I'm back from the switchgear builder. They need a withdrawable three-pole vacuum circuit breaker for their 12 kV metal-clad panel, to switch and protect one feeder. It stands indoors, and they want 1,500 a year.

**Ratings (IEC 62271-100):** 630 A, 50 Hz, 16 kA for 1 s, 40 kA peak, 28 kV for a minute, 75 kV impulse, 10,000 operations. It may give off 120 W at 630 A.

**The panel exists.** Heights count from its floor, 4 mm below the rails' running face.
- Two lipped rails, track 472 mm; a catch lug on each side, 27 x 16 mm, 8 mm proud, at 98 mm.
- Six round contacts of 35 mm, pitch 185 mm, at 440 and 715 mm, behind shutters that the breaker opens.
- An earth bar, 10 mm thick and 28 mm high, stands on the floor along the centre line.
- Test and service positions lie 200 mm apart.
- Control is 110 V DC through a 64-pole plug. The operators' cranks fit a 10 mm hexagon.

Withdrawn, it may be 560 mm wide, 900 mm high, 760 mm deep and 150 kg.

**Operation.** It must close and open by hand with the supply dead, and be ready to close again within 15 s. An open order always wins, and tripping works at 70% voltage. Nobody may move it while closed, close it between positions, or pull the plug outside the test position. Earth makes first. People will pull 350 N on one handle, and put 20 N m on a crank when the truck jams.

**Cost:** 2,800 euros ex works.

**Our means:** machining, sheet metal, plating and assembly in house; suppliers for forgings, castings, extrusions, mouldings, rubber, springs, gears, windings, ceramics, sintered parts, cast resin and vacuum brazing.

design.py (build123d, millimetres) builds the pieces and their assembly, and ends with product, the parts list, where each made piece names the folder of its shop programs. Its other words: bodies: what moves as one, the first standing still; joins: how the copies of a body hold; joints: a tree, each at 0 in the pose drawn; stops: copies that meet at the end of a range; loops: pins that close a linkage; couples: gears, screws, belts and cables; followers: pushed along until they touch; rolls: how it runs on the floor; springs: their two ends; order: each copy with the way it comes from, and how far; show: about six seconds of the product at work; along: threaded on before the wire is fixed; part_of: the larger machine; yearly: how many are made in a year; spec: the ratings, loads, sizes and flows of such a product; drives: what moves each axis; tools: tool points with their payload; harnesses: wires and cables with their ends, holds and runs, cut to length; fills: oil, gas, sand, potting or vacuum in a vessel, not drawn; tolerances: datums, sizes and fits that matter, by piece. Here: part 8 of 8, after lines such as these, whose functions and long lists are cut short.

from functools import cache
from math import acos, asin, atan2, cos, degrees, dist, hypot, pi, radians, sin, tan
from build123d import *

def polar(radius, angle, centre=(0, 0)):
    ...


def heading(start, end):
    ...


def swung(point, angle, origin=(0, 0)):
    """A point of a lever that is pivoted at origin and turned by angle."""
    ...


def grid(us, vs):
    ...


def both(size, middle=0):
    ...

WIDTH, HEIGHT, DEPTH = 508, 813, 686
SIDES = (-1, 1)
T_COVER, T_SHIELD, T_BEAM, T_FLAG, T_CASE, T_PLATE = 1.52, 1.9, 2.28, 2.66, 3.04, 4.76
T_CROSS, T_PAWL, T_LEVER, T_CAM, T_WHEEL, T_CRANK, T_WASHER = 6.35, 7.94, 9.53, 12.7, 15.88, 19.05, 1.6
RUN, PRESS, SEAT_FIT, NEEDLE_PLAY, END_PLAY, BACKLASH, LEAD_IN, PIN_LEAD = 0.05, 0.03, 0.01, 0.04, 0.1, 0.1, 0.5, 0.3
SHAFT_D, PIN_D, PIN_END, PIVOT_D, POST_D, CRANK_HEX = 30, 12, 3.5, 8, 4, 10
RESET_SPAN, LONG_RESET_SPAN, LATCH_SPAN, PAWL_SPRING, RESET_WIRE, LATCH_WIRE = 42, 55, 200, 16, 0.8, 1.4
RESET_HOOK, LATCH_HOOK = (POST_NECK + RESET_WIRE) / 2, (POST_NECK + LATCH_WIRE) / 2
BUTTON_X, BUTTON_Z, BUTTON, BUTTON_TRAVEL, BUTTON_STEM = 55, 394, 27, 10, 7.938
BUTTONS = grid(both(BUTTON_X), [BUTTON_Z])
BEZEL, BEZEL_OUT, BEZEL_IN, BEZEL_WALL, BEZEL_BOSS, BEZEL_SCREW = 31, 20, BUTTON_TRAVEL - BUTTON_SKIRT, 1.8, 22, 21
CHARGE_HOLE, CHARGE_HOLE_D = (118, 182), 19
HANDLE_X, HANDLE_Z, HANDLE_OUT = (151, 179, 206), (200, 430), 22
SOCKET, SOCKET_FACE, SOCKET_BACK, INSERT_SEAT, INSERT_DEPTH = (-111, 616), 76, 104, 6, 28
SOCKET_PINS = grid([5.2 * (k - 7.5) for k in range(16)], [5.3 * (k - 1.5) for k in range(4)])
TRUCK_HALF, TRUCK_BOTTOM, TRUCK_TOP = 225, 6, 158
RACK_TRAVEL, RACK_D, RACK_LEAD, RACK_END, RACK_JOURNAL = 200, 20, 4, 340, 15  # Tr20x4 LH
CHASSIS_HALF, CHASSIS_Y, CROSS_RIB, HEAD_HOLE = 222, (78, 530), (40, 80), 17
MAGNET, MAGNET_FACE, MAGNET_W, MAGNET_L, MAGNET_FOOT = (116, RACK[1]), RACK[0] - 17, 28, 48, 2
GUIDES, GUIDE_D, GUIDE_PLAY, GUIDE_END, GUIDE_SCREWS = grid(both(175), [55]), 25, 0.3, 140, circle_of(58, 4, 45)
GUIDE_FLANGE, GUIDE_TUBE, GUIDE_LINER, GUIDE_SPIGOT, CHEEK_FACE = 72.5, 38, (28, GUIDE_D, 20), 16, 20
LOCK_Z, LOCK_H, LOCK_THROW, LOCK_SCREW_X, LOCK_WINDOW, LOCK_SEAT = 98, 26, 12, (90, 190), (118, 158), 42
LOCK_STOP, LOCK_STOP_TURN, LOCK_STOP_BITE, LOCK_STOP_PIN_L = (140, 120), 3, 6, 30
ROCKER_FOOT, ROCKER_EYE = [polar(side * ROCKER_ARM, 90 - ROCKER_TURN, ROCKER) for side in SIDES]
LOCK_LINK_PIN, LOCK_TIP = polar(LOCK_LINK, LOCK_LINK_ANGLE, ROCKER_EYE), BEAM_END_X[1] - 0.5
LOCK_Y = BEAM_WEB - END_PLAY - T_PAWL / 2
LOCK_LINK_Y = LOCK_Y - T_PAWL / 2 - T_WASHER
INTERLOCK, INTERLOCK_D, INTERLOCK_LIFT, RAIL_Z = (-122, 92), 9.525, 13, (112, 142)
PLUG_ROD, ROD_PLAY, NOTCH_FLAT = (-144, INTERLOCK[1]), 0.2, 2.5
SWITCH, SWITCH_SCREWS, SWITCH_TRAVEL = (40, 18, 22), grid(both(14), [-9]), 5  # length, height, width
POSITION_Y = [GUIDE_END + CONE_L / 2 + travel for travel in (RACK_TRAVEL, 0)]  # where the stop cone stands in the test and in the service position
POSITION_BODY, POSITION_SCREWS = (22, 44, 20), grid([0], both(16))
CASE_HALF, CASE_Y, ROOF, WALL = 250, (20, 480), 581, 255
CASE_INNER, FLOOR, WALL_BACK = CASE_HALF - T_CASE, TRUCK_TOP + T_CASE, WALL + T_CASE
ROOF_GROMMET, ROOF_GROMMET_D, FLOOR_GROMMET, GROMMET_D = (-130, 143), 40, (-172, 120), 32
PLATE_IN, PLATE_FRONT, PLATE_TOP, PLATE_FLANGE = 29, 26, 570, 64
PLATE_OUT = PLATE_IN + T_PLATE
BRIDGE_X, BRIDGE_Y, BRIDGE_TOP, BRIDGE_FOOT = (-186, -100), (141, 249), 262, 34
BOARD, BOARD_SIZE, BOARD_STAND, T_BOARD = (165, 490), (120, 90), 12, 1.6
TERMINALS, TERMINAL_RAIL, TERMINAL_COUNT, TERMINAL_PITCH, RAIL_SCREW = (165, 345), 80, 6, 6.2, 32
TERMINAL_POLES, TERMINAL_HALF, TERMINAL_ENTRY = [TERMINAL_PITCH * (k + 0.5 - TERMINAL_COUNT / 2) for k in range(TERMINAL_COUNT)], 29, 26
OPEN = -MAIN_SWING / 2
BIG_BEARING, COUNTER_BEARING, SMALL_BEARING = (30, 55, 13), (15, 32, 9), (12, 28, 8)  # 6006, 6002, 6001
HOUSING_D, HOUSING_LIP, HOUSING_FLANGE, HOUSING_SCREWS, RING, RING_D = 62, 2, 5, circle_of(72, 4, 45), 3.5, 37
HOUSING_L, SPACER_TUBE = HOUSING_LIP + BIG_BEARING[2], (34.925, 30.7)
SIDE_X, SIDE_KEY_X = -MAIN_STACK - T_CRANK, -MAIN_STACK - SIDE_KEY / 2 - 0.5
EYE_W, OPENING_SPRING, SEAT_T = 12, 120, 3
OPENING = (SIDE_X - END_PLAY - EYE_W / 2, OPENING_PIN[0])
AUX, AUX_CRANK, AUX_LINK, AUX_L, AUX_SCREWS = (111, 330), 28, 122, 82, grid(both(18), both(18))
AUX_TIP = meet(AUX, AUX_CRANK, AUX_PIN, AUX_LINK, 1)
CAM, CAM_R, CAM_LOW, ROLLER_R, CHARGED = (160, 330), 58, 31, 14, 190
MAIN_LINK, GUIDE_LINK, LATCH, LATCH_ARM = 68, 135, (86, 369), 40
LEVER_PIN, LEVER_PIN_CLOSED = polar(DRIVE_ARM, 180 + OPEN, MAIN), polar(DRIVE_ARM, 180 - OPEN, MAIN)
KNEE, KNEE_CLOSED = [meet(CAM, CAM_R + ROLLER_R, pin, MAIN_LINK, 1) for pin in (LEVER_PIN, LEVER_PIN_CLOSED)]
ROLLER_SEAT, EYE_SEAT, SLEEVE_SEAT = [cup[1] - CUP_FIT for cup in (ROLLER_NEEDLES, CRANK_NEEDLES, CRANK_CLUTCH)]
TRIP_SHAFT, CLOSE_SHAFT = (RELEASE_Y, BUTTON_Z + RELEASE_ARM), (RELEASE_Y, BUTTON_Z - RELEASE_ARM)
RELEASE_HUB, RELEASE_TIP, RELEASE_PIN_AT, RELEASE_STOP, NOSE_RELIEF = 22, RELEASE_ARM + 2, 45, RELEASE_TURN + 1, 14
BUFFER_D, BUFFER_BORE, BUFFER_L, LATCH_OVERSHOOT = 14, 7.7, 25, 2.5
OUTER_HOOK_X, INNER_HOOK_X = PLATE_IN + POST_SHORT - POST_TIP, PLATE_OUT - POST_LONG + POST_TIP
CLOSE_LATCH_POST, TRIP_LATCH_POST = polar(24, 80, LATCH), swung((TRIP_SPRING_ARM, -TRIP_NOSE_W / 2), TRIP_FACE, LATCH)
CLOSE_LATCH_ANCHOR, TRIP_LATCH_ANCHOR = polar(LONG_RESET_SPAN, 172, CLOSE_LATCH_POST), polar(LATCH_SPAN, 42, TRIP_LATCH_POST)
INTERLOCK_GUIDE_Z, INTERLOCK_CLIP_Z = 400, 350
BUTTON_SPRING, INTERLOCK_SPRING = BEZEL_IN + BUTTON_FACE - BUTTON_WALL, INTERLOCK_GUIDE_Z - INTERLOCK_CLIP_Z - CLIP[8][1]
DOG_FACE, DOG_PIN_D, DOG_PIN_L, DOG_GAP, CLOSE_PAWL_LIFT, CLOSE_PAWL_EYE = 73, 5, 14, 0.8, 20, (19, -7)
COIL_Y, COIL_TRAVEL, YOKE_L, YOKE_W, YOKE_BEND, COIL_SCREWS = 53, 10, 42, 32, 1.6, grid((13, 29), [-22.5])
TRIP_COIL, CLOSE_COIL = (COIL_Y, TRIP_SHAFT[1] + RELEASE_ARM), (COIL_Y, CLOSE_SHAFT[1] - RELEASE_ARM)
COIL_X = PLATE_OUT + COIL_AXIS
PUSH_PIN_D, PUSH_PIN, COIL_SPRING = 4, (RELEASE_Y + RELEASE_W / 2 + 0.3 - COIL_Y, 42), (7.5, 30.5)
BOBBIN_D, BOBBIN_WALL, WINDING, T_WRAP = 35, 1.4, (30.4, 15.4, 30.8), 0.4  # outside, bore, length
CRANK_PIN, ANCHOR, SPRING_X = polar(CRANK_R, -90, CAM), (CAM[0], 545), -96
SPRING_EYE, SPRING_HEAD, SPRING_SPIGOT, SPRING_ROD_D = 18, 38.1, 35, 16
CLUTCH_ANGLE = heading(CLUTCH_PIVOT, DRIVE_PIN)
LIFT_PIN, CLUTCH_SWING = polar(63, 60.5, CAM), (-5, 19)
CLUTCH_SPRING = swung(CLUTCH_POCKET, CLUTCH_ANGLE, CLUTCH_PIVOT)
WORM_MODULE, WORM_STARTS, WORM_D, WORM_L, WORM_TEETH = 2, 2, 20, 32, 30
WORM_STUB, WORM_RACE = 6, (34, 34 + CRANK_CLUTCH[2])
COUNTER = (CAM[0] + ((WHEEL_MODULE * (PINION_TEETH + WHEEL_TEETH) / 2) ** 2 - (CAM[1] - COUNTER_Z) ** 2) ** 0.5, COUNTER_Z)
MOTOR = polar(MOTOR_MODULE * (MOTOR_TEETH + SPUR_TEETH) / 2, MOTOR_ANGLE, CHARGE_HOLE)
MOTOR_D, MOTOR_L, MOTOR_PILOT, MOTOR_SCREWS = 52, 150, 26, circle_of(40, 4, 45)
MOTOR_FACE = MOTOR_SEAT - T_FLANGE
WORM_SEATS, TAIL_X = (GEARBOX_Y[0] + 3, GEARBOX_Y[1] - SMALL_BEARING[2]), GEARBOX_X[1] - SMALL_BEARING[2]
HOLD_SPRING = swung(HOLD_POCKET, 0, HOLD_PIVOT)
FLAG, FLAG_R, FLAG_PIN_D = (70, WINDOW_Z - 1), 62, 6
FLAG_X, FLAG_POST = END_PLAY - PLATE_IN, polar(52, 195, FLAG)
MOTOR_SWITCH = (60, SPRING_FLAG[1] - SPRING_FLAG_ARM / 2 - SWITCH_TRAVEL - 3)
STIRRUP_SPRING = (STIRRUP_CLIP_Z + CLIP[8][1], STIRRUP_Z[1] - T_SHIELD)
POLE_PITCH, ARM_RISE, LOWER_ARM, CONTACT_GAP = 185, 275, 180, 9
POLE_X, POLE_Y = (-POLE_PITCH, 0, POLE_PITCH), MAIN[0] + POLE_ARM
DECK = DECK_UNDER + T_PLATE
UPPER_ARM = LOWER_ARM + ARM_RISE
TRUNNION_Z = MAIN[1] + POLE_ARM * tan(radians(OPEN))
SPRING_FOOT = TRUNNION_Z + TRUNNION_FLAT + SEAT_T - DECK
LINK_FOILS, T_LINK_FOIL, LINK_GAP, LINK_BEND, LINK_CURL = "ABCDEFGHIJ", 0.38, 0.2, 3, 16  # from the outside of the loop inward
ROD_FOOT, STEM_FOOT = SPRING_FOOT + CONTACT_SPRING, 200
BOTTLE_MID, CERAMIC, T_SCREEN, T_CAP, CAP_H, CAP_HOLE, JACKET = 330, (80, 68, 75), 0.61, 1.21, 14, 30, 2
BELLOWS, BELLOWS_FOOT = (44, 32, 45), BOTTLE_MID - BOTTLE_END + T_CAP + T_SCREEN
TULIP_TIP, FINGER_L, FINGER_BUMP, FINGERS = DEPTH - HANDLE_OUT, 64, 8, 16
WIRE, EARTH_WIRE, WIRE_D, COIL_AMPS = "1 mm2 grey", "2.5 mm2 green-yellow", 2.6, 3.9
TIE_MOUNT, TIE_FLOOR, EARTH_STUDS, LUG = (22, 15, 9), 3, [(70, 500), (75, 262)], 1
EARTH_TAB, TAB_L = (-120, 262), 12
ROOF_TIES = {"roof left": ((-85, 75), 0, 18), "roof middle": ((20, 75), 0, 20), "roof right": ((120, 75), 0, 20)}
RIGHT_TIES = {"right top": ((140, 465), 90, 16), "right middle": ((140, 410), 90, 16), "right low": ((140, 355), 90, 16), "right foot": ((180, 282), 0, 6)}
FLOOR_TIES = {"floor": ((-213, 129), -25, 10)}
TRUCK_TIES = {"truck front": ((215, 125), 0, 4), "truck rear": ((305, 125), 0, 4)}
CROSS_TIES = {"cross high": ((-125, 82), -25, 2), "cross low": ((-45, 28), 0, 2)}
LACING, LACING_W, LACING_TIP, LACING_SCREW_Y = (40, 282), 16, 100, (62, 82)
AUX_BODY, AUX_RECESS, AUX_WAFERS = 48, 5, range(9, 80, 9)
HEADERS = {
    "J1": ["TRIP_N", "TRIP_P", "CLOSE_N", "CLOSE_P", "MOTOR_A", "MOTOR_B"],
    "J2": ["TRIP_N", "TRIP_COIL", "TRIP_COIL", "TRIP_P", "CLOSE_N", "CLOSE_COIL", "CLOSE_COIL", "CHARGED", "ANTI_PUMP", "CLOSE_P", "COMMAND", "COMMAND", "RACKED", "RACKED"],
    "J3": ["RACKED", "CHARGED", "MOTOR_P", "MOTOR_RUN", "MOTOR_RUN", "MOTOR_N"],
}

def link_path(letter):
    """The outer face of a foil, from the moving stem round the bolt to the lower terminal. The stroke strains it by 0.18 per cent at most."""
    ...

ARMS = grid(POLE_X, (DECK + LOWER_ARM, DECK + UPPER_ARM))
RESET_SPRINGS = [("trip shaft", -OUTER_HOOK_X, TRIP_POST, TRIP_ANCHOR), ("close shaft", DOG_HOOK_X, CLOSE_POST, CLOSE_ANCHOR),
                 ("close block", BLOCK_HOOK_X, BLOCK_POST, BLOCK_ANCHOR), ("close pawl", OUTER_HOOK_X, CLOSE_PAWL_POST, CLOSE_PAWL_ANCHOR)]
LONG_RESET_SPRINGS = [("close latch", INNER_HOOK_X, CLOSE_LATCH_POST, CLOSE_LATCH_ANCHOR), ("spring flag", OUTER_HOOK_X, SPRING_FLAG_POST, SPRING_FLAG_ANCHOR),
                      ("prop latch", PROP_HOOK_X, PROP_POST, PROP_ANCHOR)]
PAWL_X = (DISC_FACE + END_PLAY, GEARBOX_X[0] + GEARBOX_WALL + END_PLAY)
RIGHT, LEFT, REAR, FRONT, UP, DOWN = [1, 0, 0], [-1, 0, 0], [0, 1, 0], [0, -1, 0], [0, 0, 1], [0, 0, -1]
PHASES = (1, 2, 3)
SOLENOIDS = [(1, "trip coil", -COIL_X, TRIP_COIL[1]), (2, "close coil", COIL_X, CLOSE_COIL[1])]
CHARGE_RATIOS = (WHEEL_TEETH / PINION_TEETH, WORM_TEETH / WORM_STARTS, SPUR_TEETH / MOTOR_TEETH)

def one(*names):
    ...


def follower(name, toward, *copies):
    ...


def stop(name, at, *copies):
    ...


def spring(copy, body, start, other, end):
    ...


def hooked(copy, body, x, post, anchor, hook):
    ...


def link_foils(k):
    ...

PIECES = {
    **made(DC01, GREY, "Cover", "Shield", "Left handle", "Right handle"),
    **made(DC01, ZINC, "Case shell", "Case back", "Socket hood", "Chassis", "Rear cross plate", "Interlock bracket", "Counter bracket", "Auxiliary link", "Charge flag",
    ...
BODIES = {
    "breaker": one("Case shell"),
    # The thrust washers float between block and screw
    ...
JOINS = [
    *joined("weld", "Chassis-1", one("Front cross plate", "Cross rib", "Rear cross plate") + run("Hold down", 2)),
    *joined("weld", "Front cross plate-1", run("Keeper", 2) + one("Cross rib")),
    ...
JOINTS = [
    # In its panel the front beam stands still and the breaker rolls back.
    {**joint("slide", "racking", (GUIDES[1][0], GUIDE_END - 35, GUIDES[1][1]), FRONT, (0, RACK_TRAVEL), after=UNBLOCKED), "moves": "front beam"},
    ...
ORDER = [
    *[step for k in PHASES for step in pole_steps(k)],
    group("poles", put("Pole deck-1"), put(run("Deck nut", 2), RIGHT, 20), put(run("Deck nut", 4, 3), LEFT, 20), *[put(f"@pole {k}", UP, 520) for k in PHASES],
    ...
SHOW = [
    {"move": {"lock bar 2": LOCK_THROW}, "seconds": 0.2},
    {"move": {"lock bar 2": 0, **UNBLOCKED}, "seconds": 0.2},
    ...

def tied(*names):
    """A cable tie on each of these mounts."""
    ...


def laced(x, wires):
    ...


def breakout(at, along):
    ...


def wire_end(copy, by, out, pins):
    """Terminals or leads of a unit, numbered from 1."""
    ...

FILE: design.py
def header(reference):
    return {"board": "Control board-1", "ref": reference, "out": FRONT, "keyed": "coding pins"}


def from_header(reference, *ends):
    return [[net, f"{reference}.{pin}", end, WIRE, 1.5 if "MOTOR" in net else COIL_AMPS] for pin, (net, end) in enumerate(zip(HEADERS[reference], ends, strict=True), 1)]


def loom(*via):
    return {"via": list(via), "cover": "ties"}


def sleeved(*via):
    return {"via": list(via), "cover": "sleeve"}


# The auxiliary switch has its make contacts in front and its break contacts behind, two terminals to a wafer.
AUX_TERMINALS = [[(x - CASE_INNER, y, z) for x in AUX_WAFERS for z in both(9, AUX[1])] for y in both(AUX_BODY / 2 - AUX_RECESS, AUX[0])]
INSERT_BACK, TRUCK_PLUG = SOCKET_FACE + INSERT_SEAT + INSERT_DEPTH, [13.5 - CASE_INNER, 200, 260]
TRUCK_NETS = ["COMMAND", "RACKED", "SERVICE_1", "SERVICE_2", "COMMAND", "RACKED", "TEST_1", "TEST_2", "UNBLOCK_P", "UNBLOCK_N"]
SOCKET_WIRES = [*[(net, f"strip.{k}") for k, net in enumerate(HEADERS["J1"], 1)], *[(f"SPRING_{k}", f"spring.{k + 4}") for k in (1, 2)],
                *[(TRUCK_NETS[k - 1], f"truck.{k}") for k in (3, 4, 7, 8, 9, 10)],
                *[(f"MAKE_{k}", f"make.{k}") for k in range(5, 17)], *[(f"BREAK_{k}", f"break.{k}") for k in range(3, 17)]]

HARNESSES = [
    {"name": "Control", "after": "Roof grommet-1",

     "ends": {
         "socket": wire_end("Socket insert-1", "spring", REAR, [(SOCKET[0] + u, INSERT_BACK, SOCKET[1] + v) for u, v in [*SOCKET_PINS[:len(SOCKET_WIRES)], (-44, 0)]]),
         "earth": {"on": "Earth stud nut-1", "by": "ring M6", "at": [5.2 - CASE_INNER, *EARTH_STUDS[0]], "out": DOWN, "row": RIGHT},
         "make": wire_end("Auxiliary switch-1", "ferrule", FRONT, AUX_TERMINALS[0]),
         "break": wire_end("Auxiliary switch-1", "ferrule", REAR, AUX_TERMINALS[1]),
         "truck": {"by": "Mini-Fit 2x5", "at": TRUCK_PLUG, "out": UP, "row": REAR, "mates": "Truck.plug"},
         "trip": wire_end("Coil wrap-1", "lead", UP, [(x, COIL_Y + 20, TRIP_COIL[1] + WINDING[0] / 2 + T_WRAP) for x in both(2, -COIL_X)]),
         "J2": header("J2"),
         "J3": header("J3"),
         "strip": wire_end("Terminal strip-1", "ferrule", DOWN, [(TERMINALS[0] + x, WALL - TERMINAL_ENTRY, TERMINALS[1] - TERMINAL_HALF) for x in TERMINAL_POLES]),
         "motor": wire_end("Motor case-1", "lead", FRONT, [(x, MOTOR_FACE - MOTOR_L, MOTOR[1] + 12) for x in both(2, MOTOR[0])]),
         "spring": wire_end("Motor switch-1", "ferrule", RIGHT, [(PLATE_OUT + SWITCH[2], *swung(at, 0, MOTOR_SWITCH)) for at in grid((-6, 0, 6), (-13, -5))]),
         "close": wire_end("Coil wrap-2", "lead", RIGHT, [(COIL_X + WINDING[0] / 2 + T_WRAP, COIL_Y + 7, z) for z in both(2, CLOSE_COIL[1])]),
     },
     "holds": {
         **tied("left top", "left high", "left front", "left low", "left plug", *ROOF_TIES, *RIGHT_TIES), "bar root": laced(200, 10), "bar tip": laced(120, 8),
         "under socket": breakout((-175, 130, 530), RIGHT), "over switch": breakout((-222, 125, 415), UP), "over coil": breakout((-30, 75, 560), RIGHT),
         "at board": breakout((175, 120, 545), REAR), "at strip": breakout((230, 140, 325), UP), "at motor": breakout((180, 52, LACING[1]), RIGHT),
     },
     "runs": [
         loom("socket", 145, [-126, 135, 612], [*ROOF_GROMMET, ROOF + 8], [*ROOF_GROMMET, ROOF - 15], [-146, 136, 535], "under socket"),
         loom("under socket", 85, "left top", 41, "left high", 33, "over switch"),
         ["left top", 95, [-232, 100, 462], "earth"],
         loom("over switch", 80, "left front", 100, [-215, 42, 345], "make"),
         loom("over switch", 140, [-210, 160, 385], [-206, 175, 350], "break"),
         loom("over switch", 110, [-232, 165, 385], "left low", 47, "left plug", 36, "truck"),
         loom("under socket", 125, [-125, 112, 545], "roof left", 57, "over coil", 52, "roof middle", 105, "roof right", 80, "at board"),
         sleeved("over coil", 95, [-COIL_X, 75, 530], "trip"),
         loom("at board", 120, "J2"),
         loom("at board", 120, "J3"),
         loom("at board", 140, [205, 95, 530], [230, 130, 495], "right top", 56, "right middle", 56, "right low", 32, "at strip"),
         loom("at strip", 65, "right foot", 135, [205, 220, 272], [170, 228, 280], "strip"),
         loom("at strip", 145, [230, 110, LACING[1]], [228, 62, LACING[1]], "bar root", 21, "at motor", 65, "bar tip"),
         sleeved("at motor", 97, [160, 46, 255], [172, 40, 222], "motor"),
         loom("bar tip", 85, [95, 52, 260], "spring"),
         sleeved("bar tip", 76, [98, 52, 303], "close"),
     ],
     "wires": [
         *[[net, f"socket.{pin}", end, WIRE, COIL_AMPS if "strip" in end else 0.1] for pin, (net, end) in enumerate(SOCKET_WIRES, 1)],
         ["PE", f"socket.{len(SOCKET_WIRES) + 1}", "earth.1", EARTH_WIRE],
         *from_header("J2", "trip.1", "trip.2", "make.1", "make.2", "close.1", "close.2", "break.1", "break.2", "make.3", "make.4", "truck.1", "truck.5", "truck.2", "truck.6"),
         *from_header("J3", "spring.1", "spring.2", "spring.3", "spring.4", "motor.1", "motor.2"),
     ]},
    {"name": "Board supply", "after": "Roof grommet-1",
     "ends": {"J1": header("J1"), "strip": wire_end("Terminal strip-1", "ferrule", UP,
                                                    [(TERMINALS[0] + x, WALL - TERMINAL_ENTRY, TERMINALS[1] + TERMINAL_HALF) for x in TERMINAL_POLES])},
     "runs": [loom("J1", 120, [BOARD[0], 195, 440], "strip")],
     "wires": from_header("J1", *[f"strip.{k + 1}" for k in range(TERMINAL_COUNT)])},
    {"name": "Cover earth", "after": "Roof grommet-1",
     "ends": {"case": {"on": "Earth stud nut-2", "by": "ring M6", "at": [5.2 - CASE_INNER, *EARTH_STUDS[1]], "out": DOWN, "row": RIGHT},
              "cover": {"on": "Earth tab-1", "by": "spade 6.3", "at": [EARTH_TAB[0], T_COVER + TAB_L, EARTH_TAB[1]], "out": REAR}},
     "runs": [["case", 250, [-222, 72, 205], [-175, 66, 200], [-135, 60, 240], "cover"]],
     "wires": [["PE", "case.1", "cover.1", EARTH_WIRE]]},
    {"name": "Truck", "after": "Case bolt-1",
     "ends": {
         "plug": {"by": "Mini-Fit 2x5", "at": TRUCK_PLUG, "out": DOWN, "row": REAR, "mates": "Control.truck"},
         **{name: wire_end(f"Position switch-{k}", "ferrule", UP, [(*at, GUIDES[0][1] + POSITION_BODY[1] / 2) for at in grid(both(4, T_CASE - CHASSIS_HALF + 11), both(5, y))])
            for k, name, y in zip((1, 2), ("test", "service"), POSITION_Y)},
         "magnet": wire_end("Blocking magnet-1", "lead", LEFT, [(MAGNET_FACE - MAGNET_L, y, MAGNET[1]) for y in both(2, MAGNET[0])]),
     },
     "holds": {**tied("left foot", *FLOOR_TIES, *TRUCK_TIES, *CROSS_TIES), "under floor": breakout((-200, 150, 125), REAR)},
     "runs": [
         loom("plug", 80, "left foot", 56, [-231, 143, 182], "floor", 130, [-185, 120, FLOOR + 14], [*FLOOR_GROMMET, FLOOR], [*FLOOR_GROMMET, TRUCK_TOP - 15], "under floor"),
         loom("under floor", 65, [-206, 168, 108], "service"),
         loom("under floor", 70, "truck front", 95, "truck rear", 70, "test"),
         sleeved("under floor", 145, [-188, 168, 106], [-170, 135, 96], [-152, 102, 93], "cross high", 105, "cross low", 80, "magnet"),
     ],
     "wires": [[net, f"plug.{k + 1}", f"{('service', 'test', 'magnet')[k // 4]}.{k % 4 + 1}", WIRE, 0.1 if "UNBLOCK" in net else COIL_AMPS] for k, net in enumerate(TRUCK_NETS)]},
]

product = {
    "name": "withdrawable vacuum circuit breaker, 12 kV 630 A 16 kA",
    "yearly": 1500,
    "part_of": "metal-clad switchgear panel",
    "pieces": PIECES,
    "bodies": BODIES,
    "joins": JOINS,
    "joints": JOINTS,
    "stops": [
        stop("racking", 0, "Racking screw-1", "Racking nut-1"), stop("racking", RACK_TRAVEL, "Racking collar-2", "Racking nut-1"),
        *[stop(f"lock bar {k}", at, bar, f"Lock bar screw-{2 * k}") for k, bar in enumerate(one("Left lock bar", "Right lock bar"), 1) for at in (0, LOCK_THROW)],
        stop("lock stop", LOCK_STOP_TURN, "Lock stop-1", "Right lock bar-1"), stop("stirrup", 0, "Stirrup-1", "Stirrup clip-1"),
        stop("main shaft", 0, "Side lever-1", "Stop screw-1"), stop("trip latch", LATCH_OVERSHOOT, "Trip latch-1", "Buffer-5"),
        stop("trip shaft", 0, "Trip lever-1", "Buffer-1"), stop("trip shaft", RELEASE_STOP, "Trip lever-1", "Buffer-2"),
        stop("close lever", 0, "Close lever-1", "Buffer-3"), stop("close lever", -RELEASE_STOP, "Close lever-1", "Buffer-4"),
        stop("close shaft", 0, "Close dog-1", "Buffer-3"), stop("close shaft", -RELEASE_STOP, "Close dog-1", "Buffer-4"),
        stop("close pawl", CLOSE_PAWL_LIFT, "Close pawl-1", "Close dog pin-1"), stop("prop latch", 0, "Prop latch-1", "Prop stop-1"),
        stop("clutch pawl", CLUTCH_SWING[1], "Pawl limit pin-1", "Clutch disc-1"),
        *[stop(f"contact {k}", CONTACT_GAP, f"Moving contact-{k}", f"Fixed contact-{k}") for k in PHASES],
        stop("open button", 0, "Button clip-1", "Bezel-1"), stop("open button", BUTTON_TRAVEL, "Open button-1", "Bezel-1"),
        stop("close button", 0, "Button clip-2", "Bezel-2"), stop("close button", BUTTON_TRAVEL, "Close button-1", "Bezel-2"),
        *[stop(body, at, f"{name}-{k}", f"Coil core-{k}") for k, body, *_ in SOLENOIDS for at, name in ((0, "Coil clip"), (COIL_TRAVEL, "Coil plunger"))],
    ],
    "loops": [
        {"between": ["spring rod", "cam shaft"], "at": [SPRING_X, *CRANK_PIN], "axis": RIGHT},
        {"between": ["guide link", "main link"], "at": [0, *KNEE], "axis": RIGHT},
        {"between": ["auxiliary link", "auxiliary switch"], "at": [SIDE_X - T_FLAG / 2, *AUX_TIP], "axis": RIGHT},
        {"between": ["lock link", "lock bar 2"], "at": [LOCK_LINK_PIN[0], LOCK_LINK_Y - T_FLAG / 2, LOCK_Z], "axis": FRONT},
        {"type": "slot", "between": ["lock bar 1", "lock rocker"], "at": [ROCKER_FOOT[0], LOCK_Y, ROCKER_FOOT[1]], "axis": FRONT, "along": UP},
        {"type": "slot", "between": ["position flag", "main link"], "at": [FLAG_X + T_FLAG / 2, *LEVER_PIN], "axis": RIGHT, "along": [0, *polar(1, heading(FLAG, LEVER_PIN))]},
        {"type": "slot", "between": ["opening rod", "breaker"], "at": [*OPENING, BRIDGE_TOP - T_PLATE / 2], "axis": RIGHT, "along": UP},
        *[{"type": "slot", "between": ["main shaft", f"trunnion {k}"], "at": [x, POLE_Y, TRUNNION_Z], "axis": RIGHT, "along": [0, *polar(1, OPEN)]}
          for k, x in zip(PHASES, POLE_X)],
    ],
    "couples": [
        {"follows": "racking", "drive": "racking screw", "ratio": RACK_LEAD / 360, "between": one("Racking nut", "Racking screw"), "left": True},
        {"follows": "countershaft", "drive": "charging gear", "ratio": CHARGE_RATIOS[0], "between": one("Charging pinion", "Charging gear")},
        {"follows": "worm", "drive": "countershaft", "ratio": CHARGE_RATIOS[1], "between": one("Worm shaft", "Worm wheel"), "starts": WORM_STARTS, "left": True},
        {"follows": "motor", "drive": "worm", "ratio": CHARGE_RATIOS[2], "between": one("Motor pinion", "Spur gear")},
    ],
    "followers": [
        *[follower(f"position switch {k}", 1, f"Position switch plunger-{k}", "Stop cone-1") for k in (1, 2)],
        follower("interlock rod", -1, *one("Interlock rod", "Cam rail")),
        follower("plug rod", -1, *one("Plug rod", "Plug rail")),
        follower("trip shaft", -1, *one("Trip lever", "Button stem", "Coil pin", "Interlock rod")),
        follower("spring flag", 1, *one("Charge flag", "Clutch disc")),
        follower("close lever", 1, "Close lever-1", "Button stem-2", "Coil pin-2"),
        follower("close pawl", 1, "Close post-2", "Charge flag-1"),
        follower("close shaft", 1, *one("Close dog pin", "Close pawl")),
        follower("prop latch", 1, *one("Prop latch", "Main link")),
        follower("close block", -1, *one("Close block", "Position flag", "Blocking pin")),
        follower("stirrup", -1, "Stirrup-1", "Stirrup clip-1", "Blocking pin-2"),
        follower("close latch", 1, *one("Close latch", "Stop cam")),
        follower("holding pawl", 1, *one("Holding pawl", "Ratchet")),
        follower("clutch pawl", -1, *one("Clutch pawl", "Drive pin", "Lifting pin", "Gear sleeve")),
        *[follower(f"contact {k}", 1, f"Rod nut-{k}", f"Trunnion-{k}") for k in PHASES],
        follower("racking lock", 1, "Racking lock-1", "Rod stud-2", "Racking screw-1"),
        follower("lock stop", 1, *one("Lock stop pin", "Racking lock")),
        follower("damper", 1, *one("Damper rod", "Side lever")),
        follower("counter", 1, *one("Counter lever", "Counter pin")),
        follower("motor switch", -1, *one("Motor switch plunger", "Charge flag")),
    ],
    "springs": [
        spring("Closing spring-1", "spring rod", (SPRING_X, *polar(SPRING_EYE + T_PLATE, 90, CRANK_PIN)), "spring sleeve", (SPRING_X, *polar(SPRING_EYE + T_PLATE, -90, ANCHOR))),
        spring("Opening spring-1", "breaker", (*OPENING, BRIDGE_TOP), "opening rod", (*OPENING, BRIDGE_TOP + OPENING_SPRING)),
        *[spring(f"Contact spring-{k}", f"trunnion {k}", (x, POLE_Y, DECK + SPRING_FOOT), f"contact {k}", (x, POLE_Y, DECK + ROD_FOOT)) for k, x in zip(PHASES, POLE_X)],
        # The bellows and the foil packs only flex between the pole and its moving stem, and are no working springs
        *[spring(f"Bellows-{k}", "breaker", (x, POLE_Y, DECK + BELLOWS_FOOT), f"contact {k}", (x, POLE_Y, DECK + BELLOWS_FOOT + BELLOWS[2])) for k, x in zip(PHASES, POLE_X)],
        *[spring(foil, "breaker", (x, *swung(path[-1], 0, (POLE_Y, DECK))), f"contact {k}", (x, *swung(path[0], 0, (POLE_Y, DECK))))
          for k, x in zip(PHASES, POLE_X) for foil, path in zip(link_foils(k), map(link_path, LINK_FOILS))],
        *[spring(f"Button spring-{k}", "breaker", (x, BEZEL_IN, z), body, (x, BEZEL_IN - BUTTON_SPRING, z))
          for k, body, (x, z) in zip((1, 2), ("open button", "close button"), BUTTONS)],
        *[spring(f"Coil spring-{k}", "breaker", (x, COIL_Y + COIL_SPRING[0], z), body, (x, COIL_Y + COIL_SPRING[1], z)) for k, body, x, z in SOLENOIDS],
        spring("Lock spring-1", "lock bar 1", (-LOCK_SEAT, LOCK_Y, LOCK_Z), "lock bar 2", (LOCK_SEAT, LOCK_Y, LOCK_Z)),
        spring("Interlock spring-1", "breaker", (*INTERLOCK, INTERLOCK_GUIDE_Z), "interlock rod", (*INTERLOCK, INTERLOCK_GUIDE_Z - INTERLOCK_SPRING)),
        spring("Interlock spring-2", "breaker", (*PLUG_ROD, ROOF - T_CASE), "plug rod", (*PLUG_ROD, ROOF - T_CASE - INTERLOCK_SPRING)),
        spring("Stirrup spring-1", "interlock rod", (*INTERLOCK, STIRRUP_SPRING[0]), "stirrup", (*INTERLOCK, STIRRUP_SPRING[1])),
        spring("Pawl spring-1", "clutch pawl", (PAWL_X[0] + T_PAWL / 2, *CLUTCH_SPRING), "cam shaft",
               (PAWL_X[0] + T_PAWL / 2, *polar(PAWL_SPRING, CLUTCH_ANGLE - 90, CLUTCH_SPRING))),
        spring("Pawl spring-2", "holding pawl", (PAWL_X[1] + T_PAWL / 2, *HOLD_SPRING), "breaker", (PAWL_X[1] + T_PAWL / 2, *polar(PAWL_SPRING, -90, HOLD_SPRING))),
        *[hooked(f"Reset spring-{k}", *ends, RESET_HOOK) for k, ends in enumerate(RESET_SPRINGS, 1)],
        *[hooked(f"Long reset spring-{k}", *ends, RESET_HOOK) for k, ends in enumerate(LONG_RESET_SPRINGS, 1)],
        hooked("Trip latch spring-1", "trip latch", -INNER_HOOK_X, TRIP_LATCH_POST, TRIP_LATCH_ANCHOR, LATCH_HOOK),
    ],
    "rolls": {"along": REAR, "wheels": [[f"wheel {k}", f"Wheel-{k}"] for k in range(1, 5)]},
    # Charging: 0.75 N m and 1,000 rpm through 198:1 at 55 per cent, one turn in 12 s; the spring asks for 48 N m at most.
    # Solenoids: 6,800 ampere-turns push with 55 N at the start of the stroke and 75 N at its end.
    # Warm, and at 70 per cent of their voltage, they start with 37 N; a loaded half shaft and the springs ask for 26 N, with the close pawl's spring for 29 N.
    "drives": [
        {"joint": "charging gear", "by": one("Motor case", "Motor shaft"), "rated": 82, "peak": 160, "speed": 30},
        *[{"joint": body, "by": [f"Coil winding-{k}", f"Coil plunger-{k}"], "rated": 55, "peak": 75, "speed": 600} for k, body, *_ in SOLENOIDS],
        {"joint": "blocking magnet", "by": one("Blocking magnet", "Blocking magnet bolt"), "rated": 5, "peak": 12, "speed": 100},
    ],
    # Supplies, both from the panel.
    # Main: 12 kV, 630 A a pole, by tulip, upper arm, terminal, fixed stem, contacts, moving stem, flexible link, lower terminal, arm and tulip.
    #   In micro-ohms: tulips 24, arms with their joints 11, terminals 3, interrupter 24, link with its joints 14.
    # Control: 110 V DC, by the 64-pin socket and the terminal strip, which fuses both poles of each circuit, to the control board and its varistors:
    #   motor, 1.1 A, fuses T2 A: through its bridge rectifier and the motor switch's break contact;
    #   close coil, 3.9 A for 50 ms, fuses T2 A: through the anti-pump relay, either position switch, the motor switch's make contact and an auxiliary break contact;
    #   trip coil, 3.9 A for 50 ms, fuses T6.3 A: through an auxiliary make contact;
    #   blocking magnet, 0.07 A: straight from two pins of the socket, which the panel fuses and feeds only while its earthing switch is open and its door shut;
    #   signals: 13 auxiliary contacts, and a make contact of each position switch and of the motor switch, go back to the socket.
    # Earth: socket and cover to the case by a wire and a stud each, shield to case by serrated washers, case to chassis by its bolts,
    #   chassis to the panel's bar by the earth jaws.
    "fills": [{"in": f"Ceramic tube-{k}", "of": "vacuum", "litres": 0.4} for k in PHASES],
    "harnesses": HARNESSES,
    "order": ORDER,
    "show": SHOW,
    "tolerances": {
        "Bearing housing": {"general": "ISO 2768-mK", "features": [{"at": [0, 0, HOUSING_L - 3], "d": BIG_BEARING[1] - SEAT_FIT, "size": "JS7", "ra": 0.8}]},
        "Floating housing": {"general": "ISO 2768-mK", "features": [{"at": [0, 0, HOUSING_L - 3], "d": BIG_BEARING[1], "size": "H7", "ra": 0.8}]},
        "Plate post": {"general": "ISO 2768-mK", "features": [{"at": [PIN_D / 2 + 2, 0, z], "place": 0.05} for z in both(PLATE_IN)]},
        "Guide bush": {"general": "ISO 2768-mK", "features": [{"at": [0, 0, GUIDE_LINER[2]], "d": GUIDE_LINER[0], "size": "H7"}]},
        **{name: {"general": "ISO 2768-mK", "features": [{"at": [0, 0, z], "d": seat, "size": "JS6", "ra": 0.8}]}
           for name, seat, z in (("Cam roller", ROLLER_SEAT, T_CAM / 2), ("Spring rod", EYE_SEAT, 0), ("Crank sleeve", SLEEVE_SEAT, sum(WORM_RACE) / 2))},
        "Gear housing": {"general": "ISO 2768-mK", "features": [
            *[{"at": [x + 3, *COUNTER], "d": ring[1], "size": "H7", "position": 0.05} for x, ring in ((PLATE_OUT, COUNTER_BEARING), (TAIL_X, SMALL_BEARING))],
            {"at": [CHARGE_HOLE[0], WORM_SEATS[1] + 3, CHARGE_HOLE[1]], "d": SMALL_BEARING[1], "size": "H7", "position": 0.05}]},
        **{f"{hand} side plate": {"general": "ISO 2768-mK", "features": [
            {"at": [side * (PLATE_IN + T_PLATE / 2), *at], "d": diameter, "size": "H7", "position": 0.05}
            for at, diameter in ((CAM, HOUSING_D), (LATCH, PIN_D), (TRIP_SHAFT, PIN_D), (CLOSE_SHAFT, PIN_D))]}
           for hand, side in zip(("Left", "Right"), SIDES)},
        **{shaft: {"general": "ISO 2768-mK", "features": [{"at": [SHAFT_D / 2, 0, 0], "size": "h6", "ra": 0.4}]} for shaft in ("Main shaft", "Cam shaft")},
        "together": [["Countershaft", hub] for hub in ("Ratchet", "Charging pinion", "Worm wheel")],
    },
    # Volts and amps are the main circuit's; motor, coils and board have their own 110 V DC
    "spec": {"size": [WIDTH, DEPTH, HEIGHT], "grams": 120000, "volts": 12000, "amps": 630, "hz": 50, "ka": 16, "bil_kv": 75, "watts_lost": 90,
             "mates": [[f"Tulip ring-{k}", "tulip 35", [x, TULIP_TIP, z], REAR] for k, (x, z) in enumerate(ARMS, len(ARMS) + 1)],
             # A short circuit of 40 kA peak pushes the middle pole and its arms sideways.
             "loads": [{"on": "Pole housing-2", "newtons": 410, "way": RIGHT, "at": [0, POLE_Y, DECK + BOTTLE_MID]},
                       {"on": "Contact arm-4", "newtons": 430, "way": RIGHT, "at": [0, (POLE_Y + TULIP_TIP) / 2, DECK + UPPER_ARM]},
                       {"on": "Right handle-1", "newtons": 400, "way": FRONT, "at": [HANDLE_X[2] - 12, -HANDLE_OUT, sum(HANDLE_Z) / 2]},
                       {"joint": "racking screw", "newton_metres": 25}],
             "swap": {"pull": FRONT, "grip": "Left handle-1", "release": "lock bar 2", "live": False, "tools": True}},
}
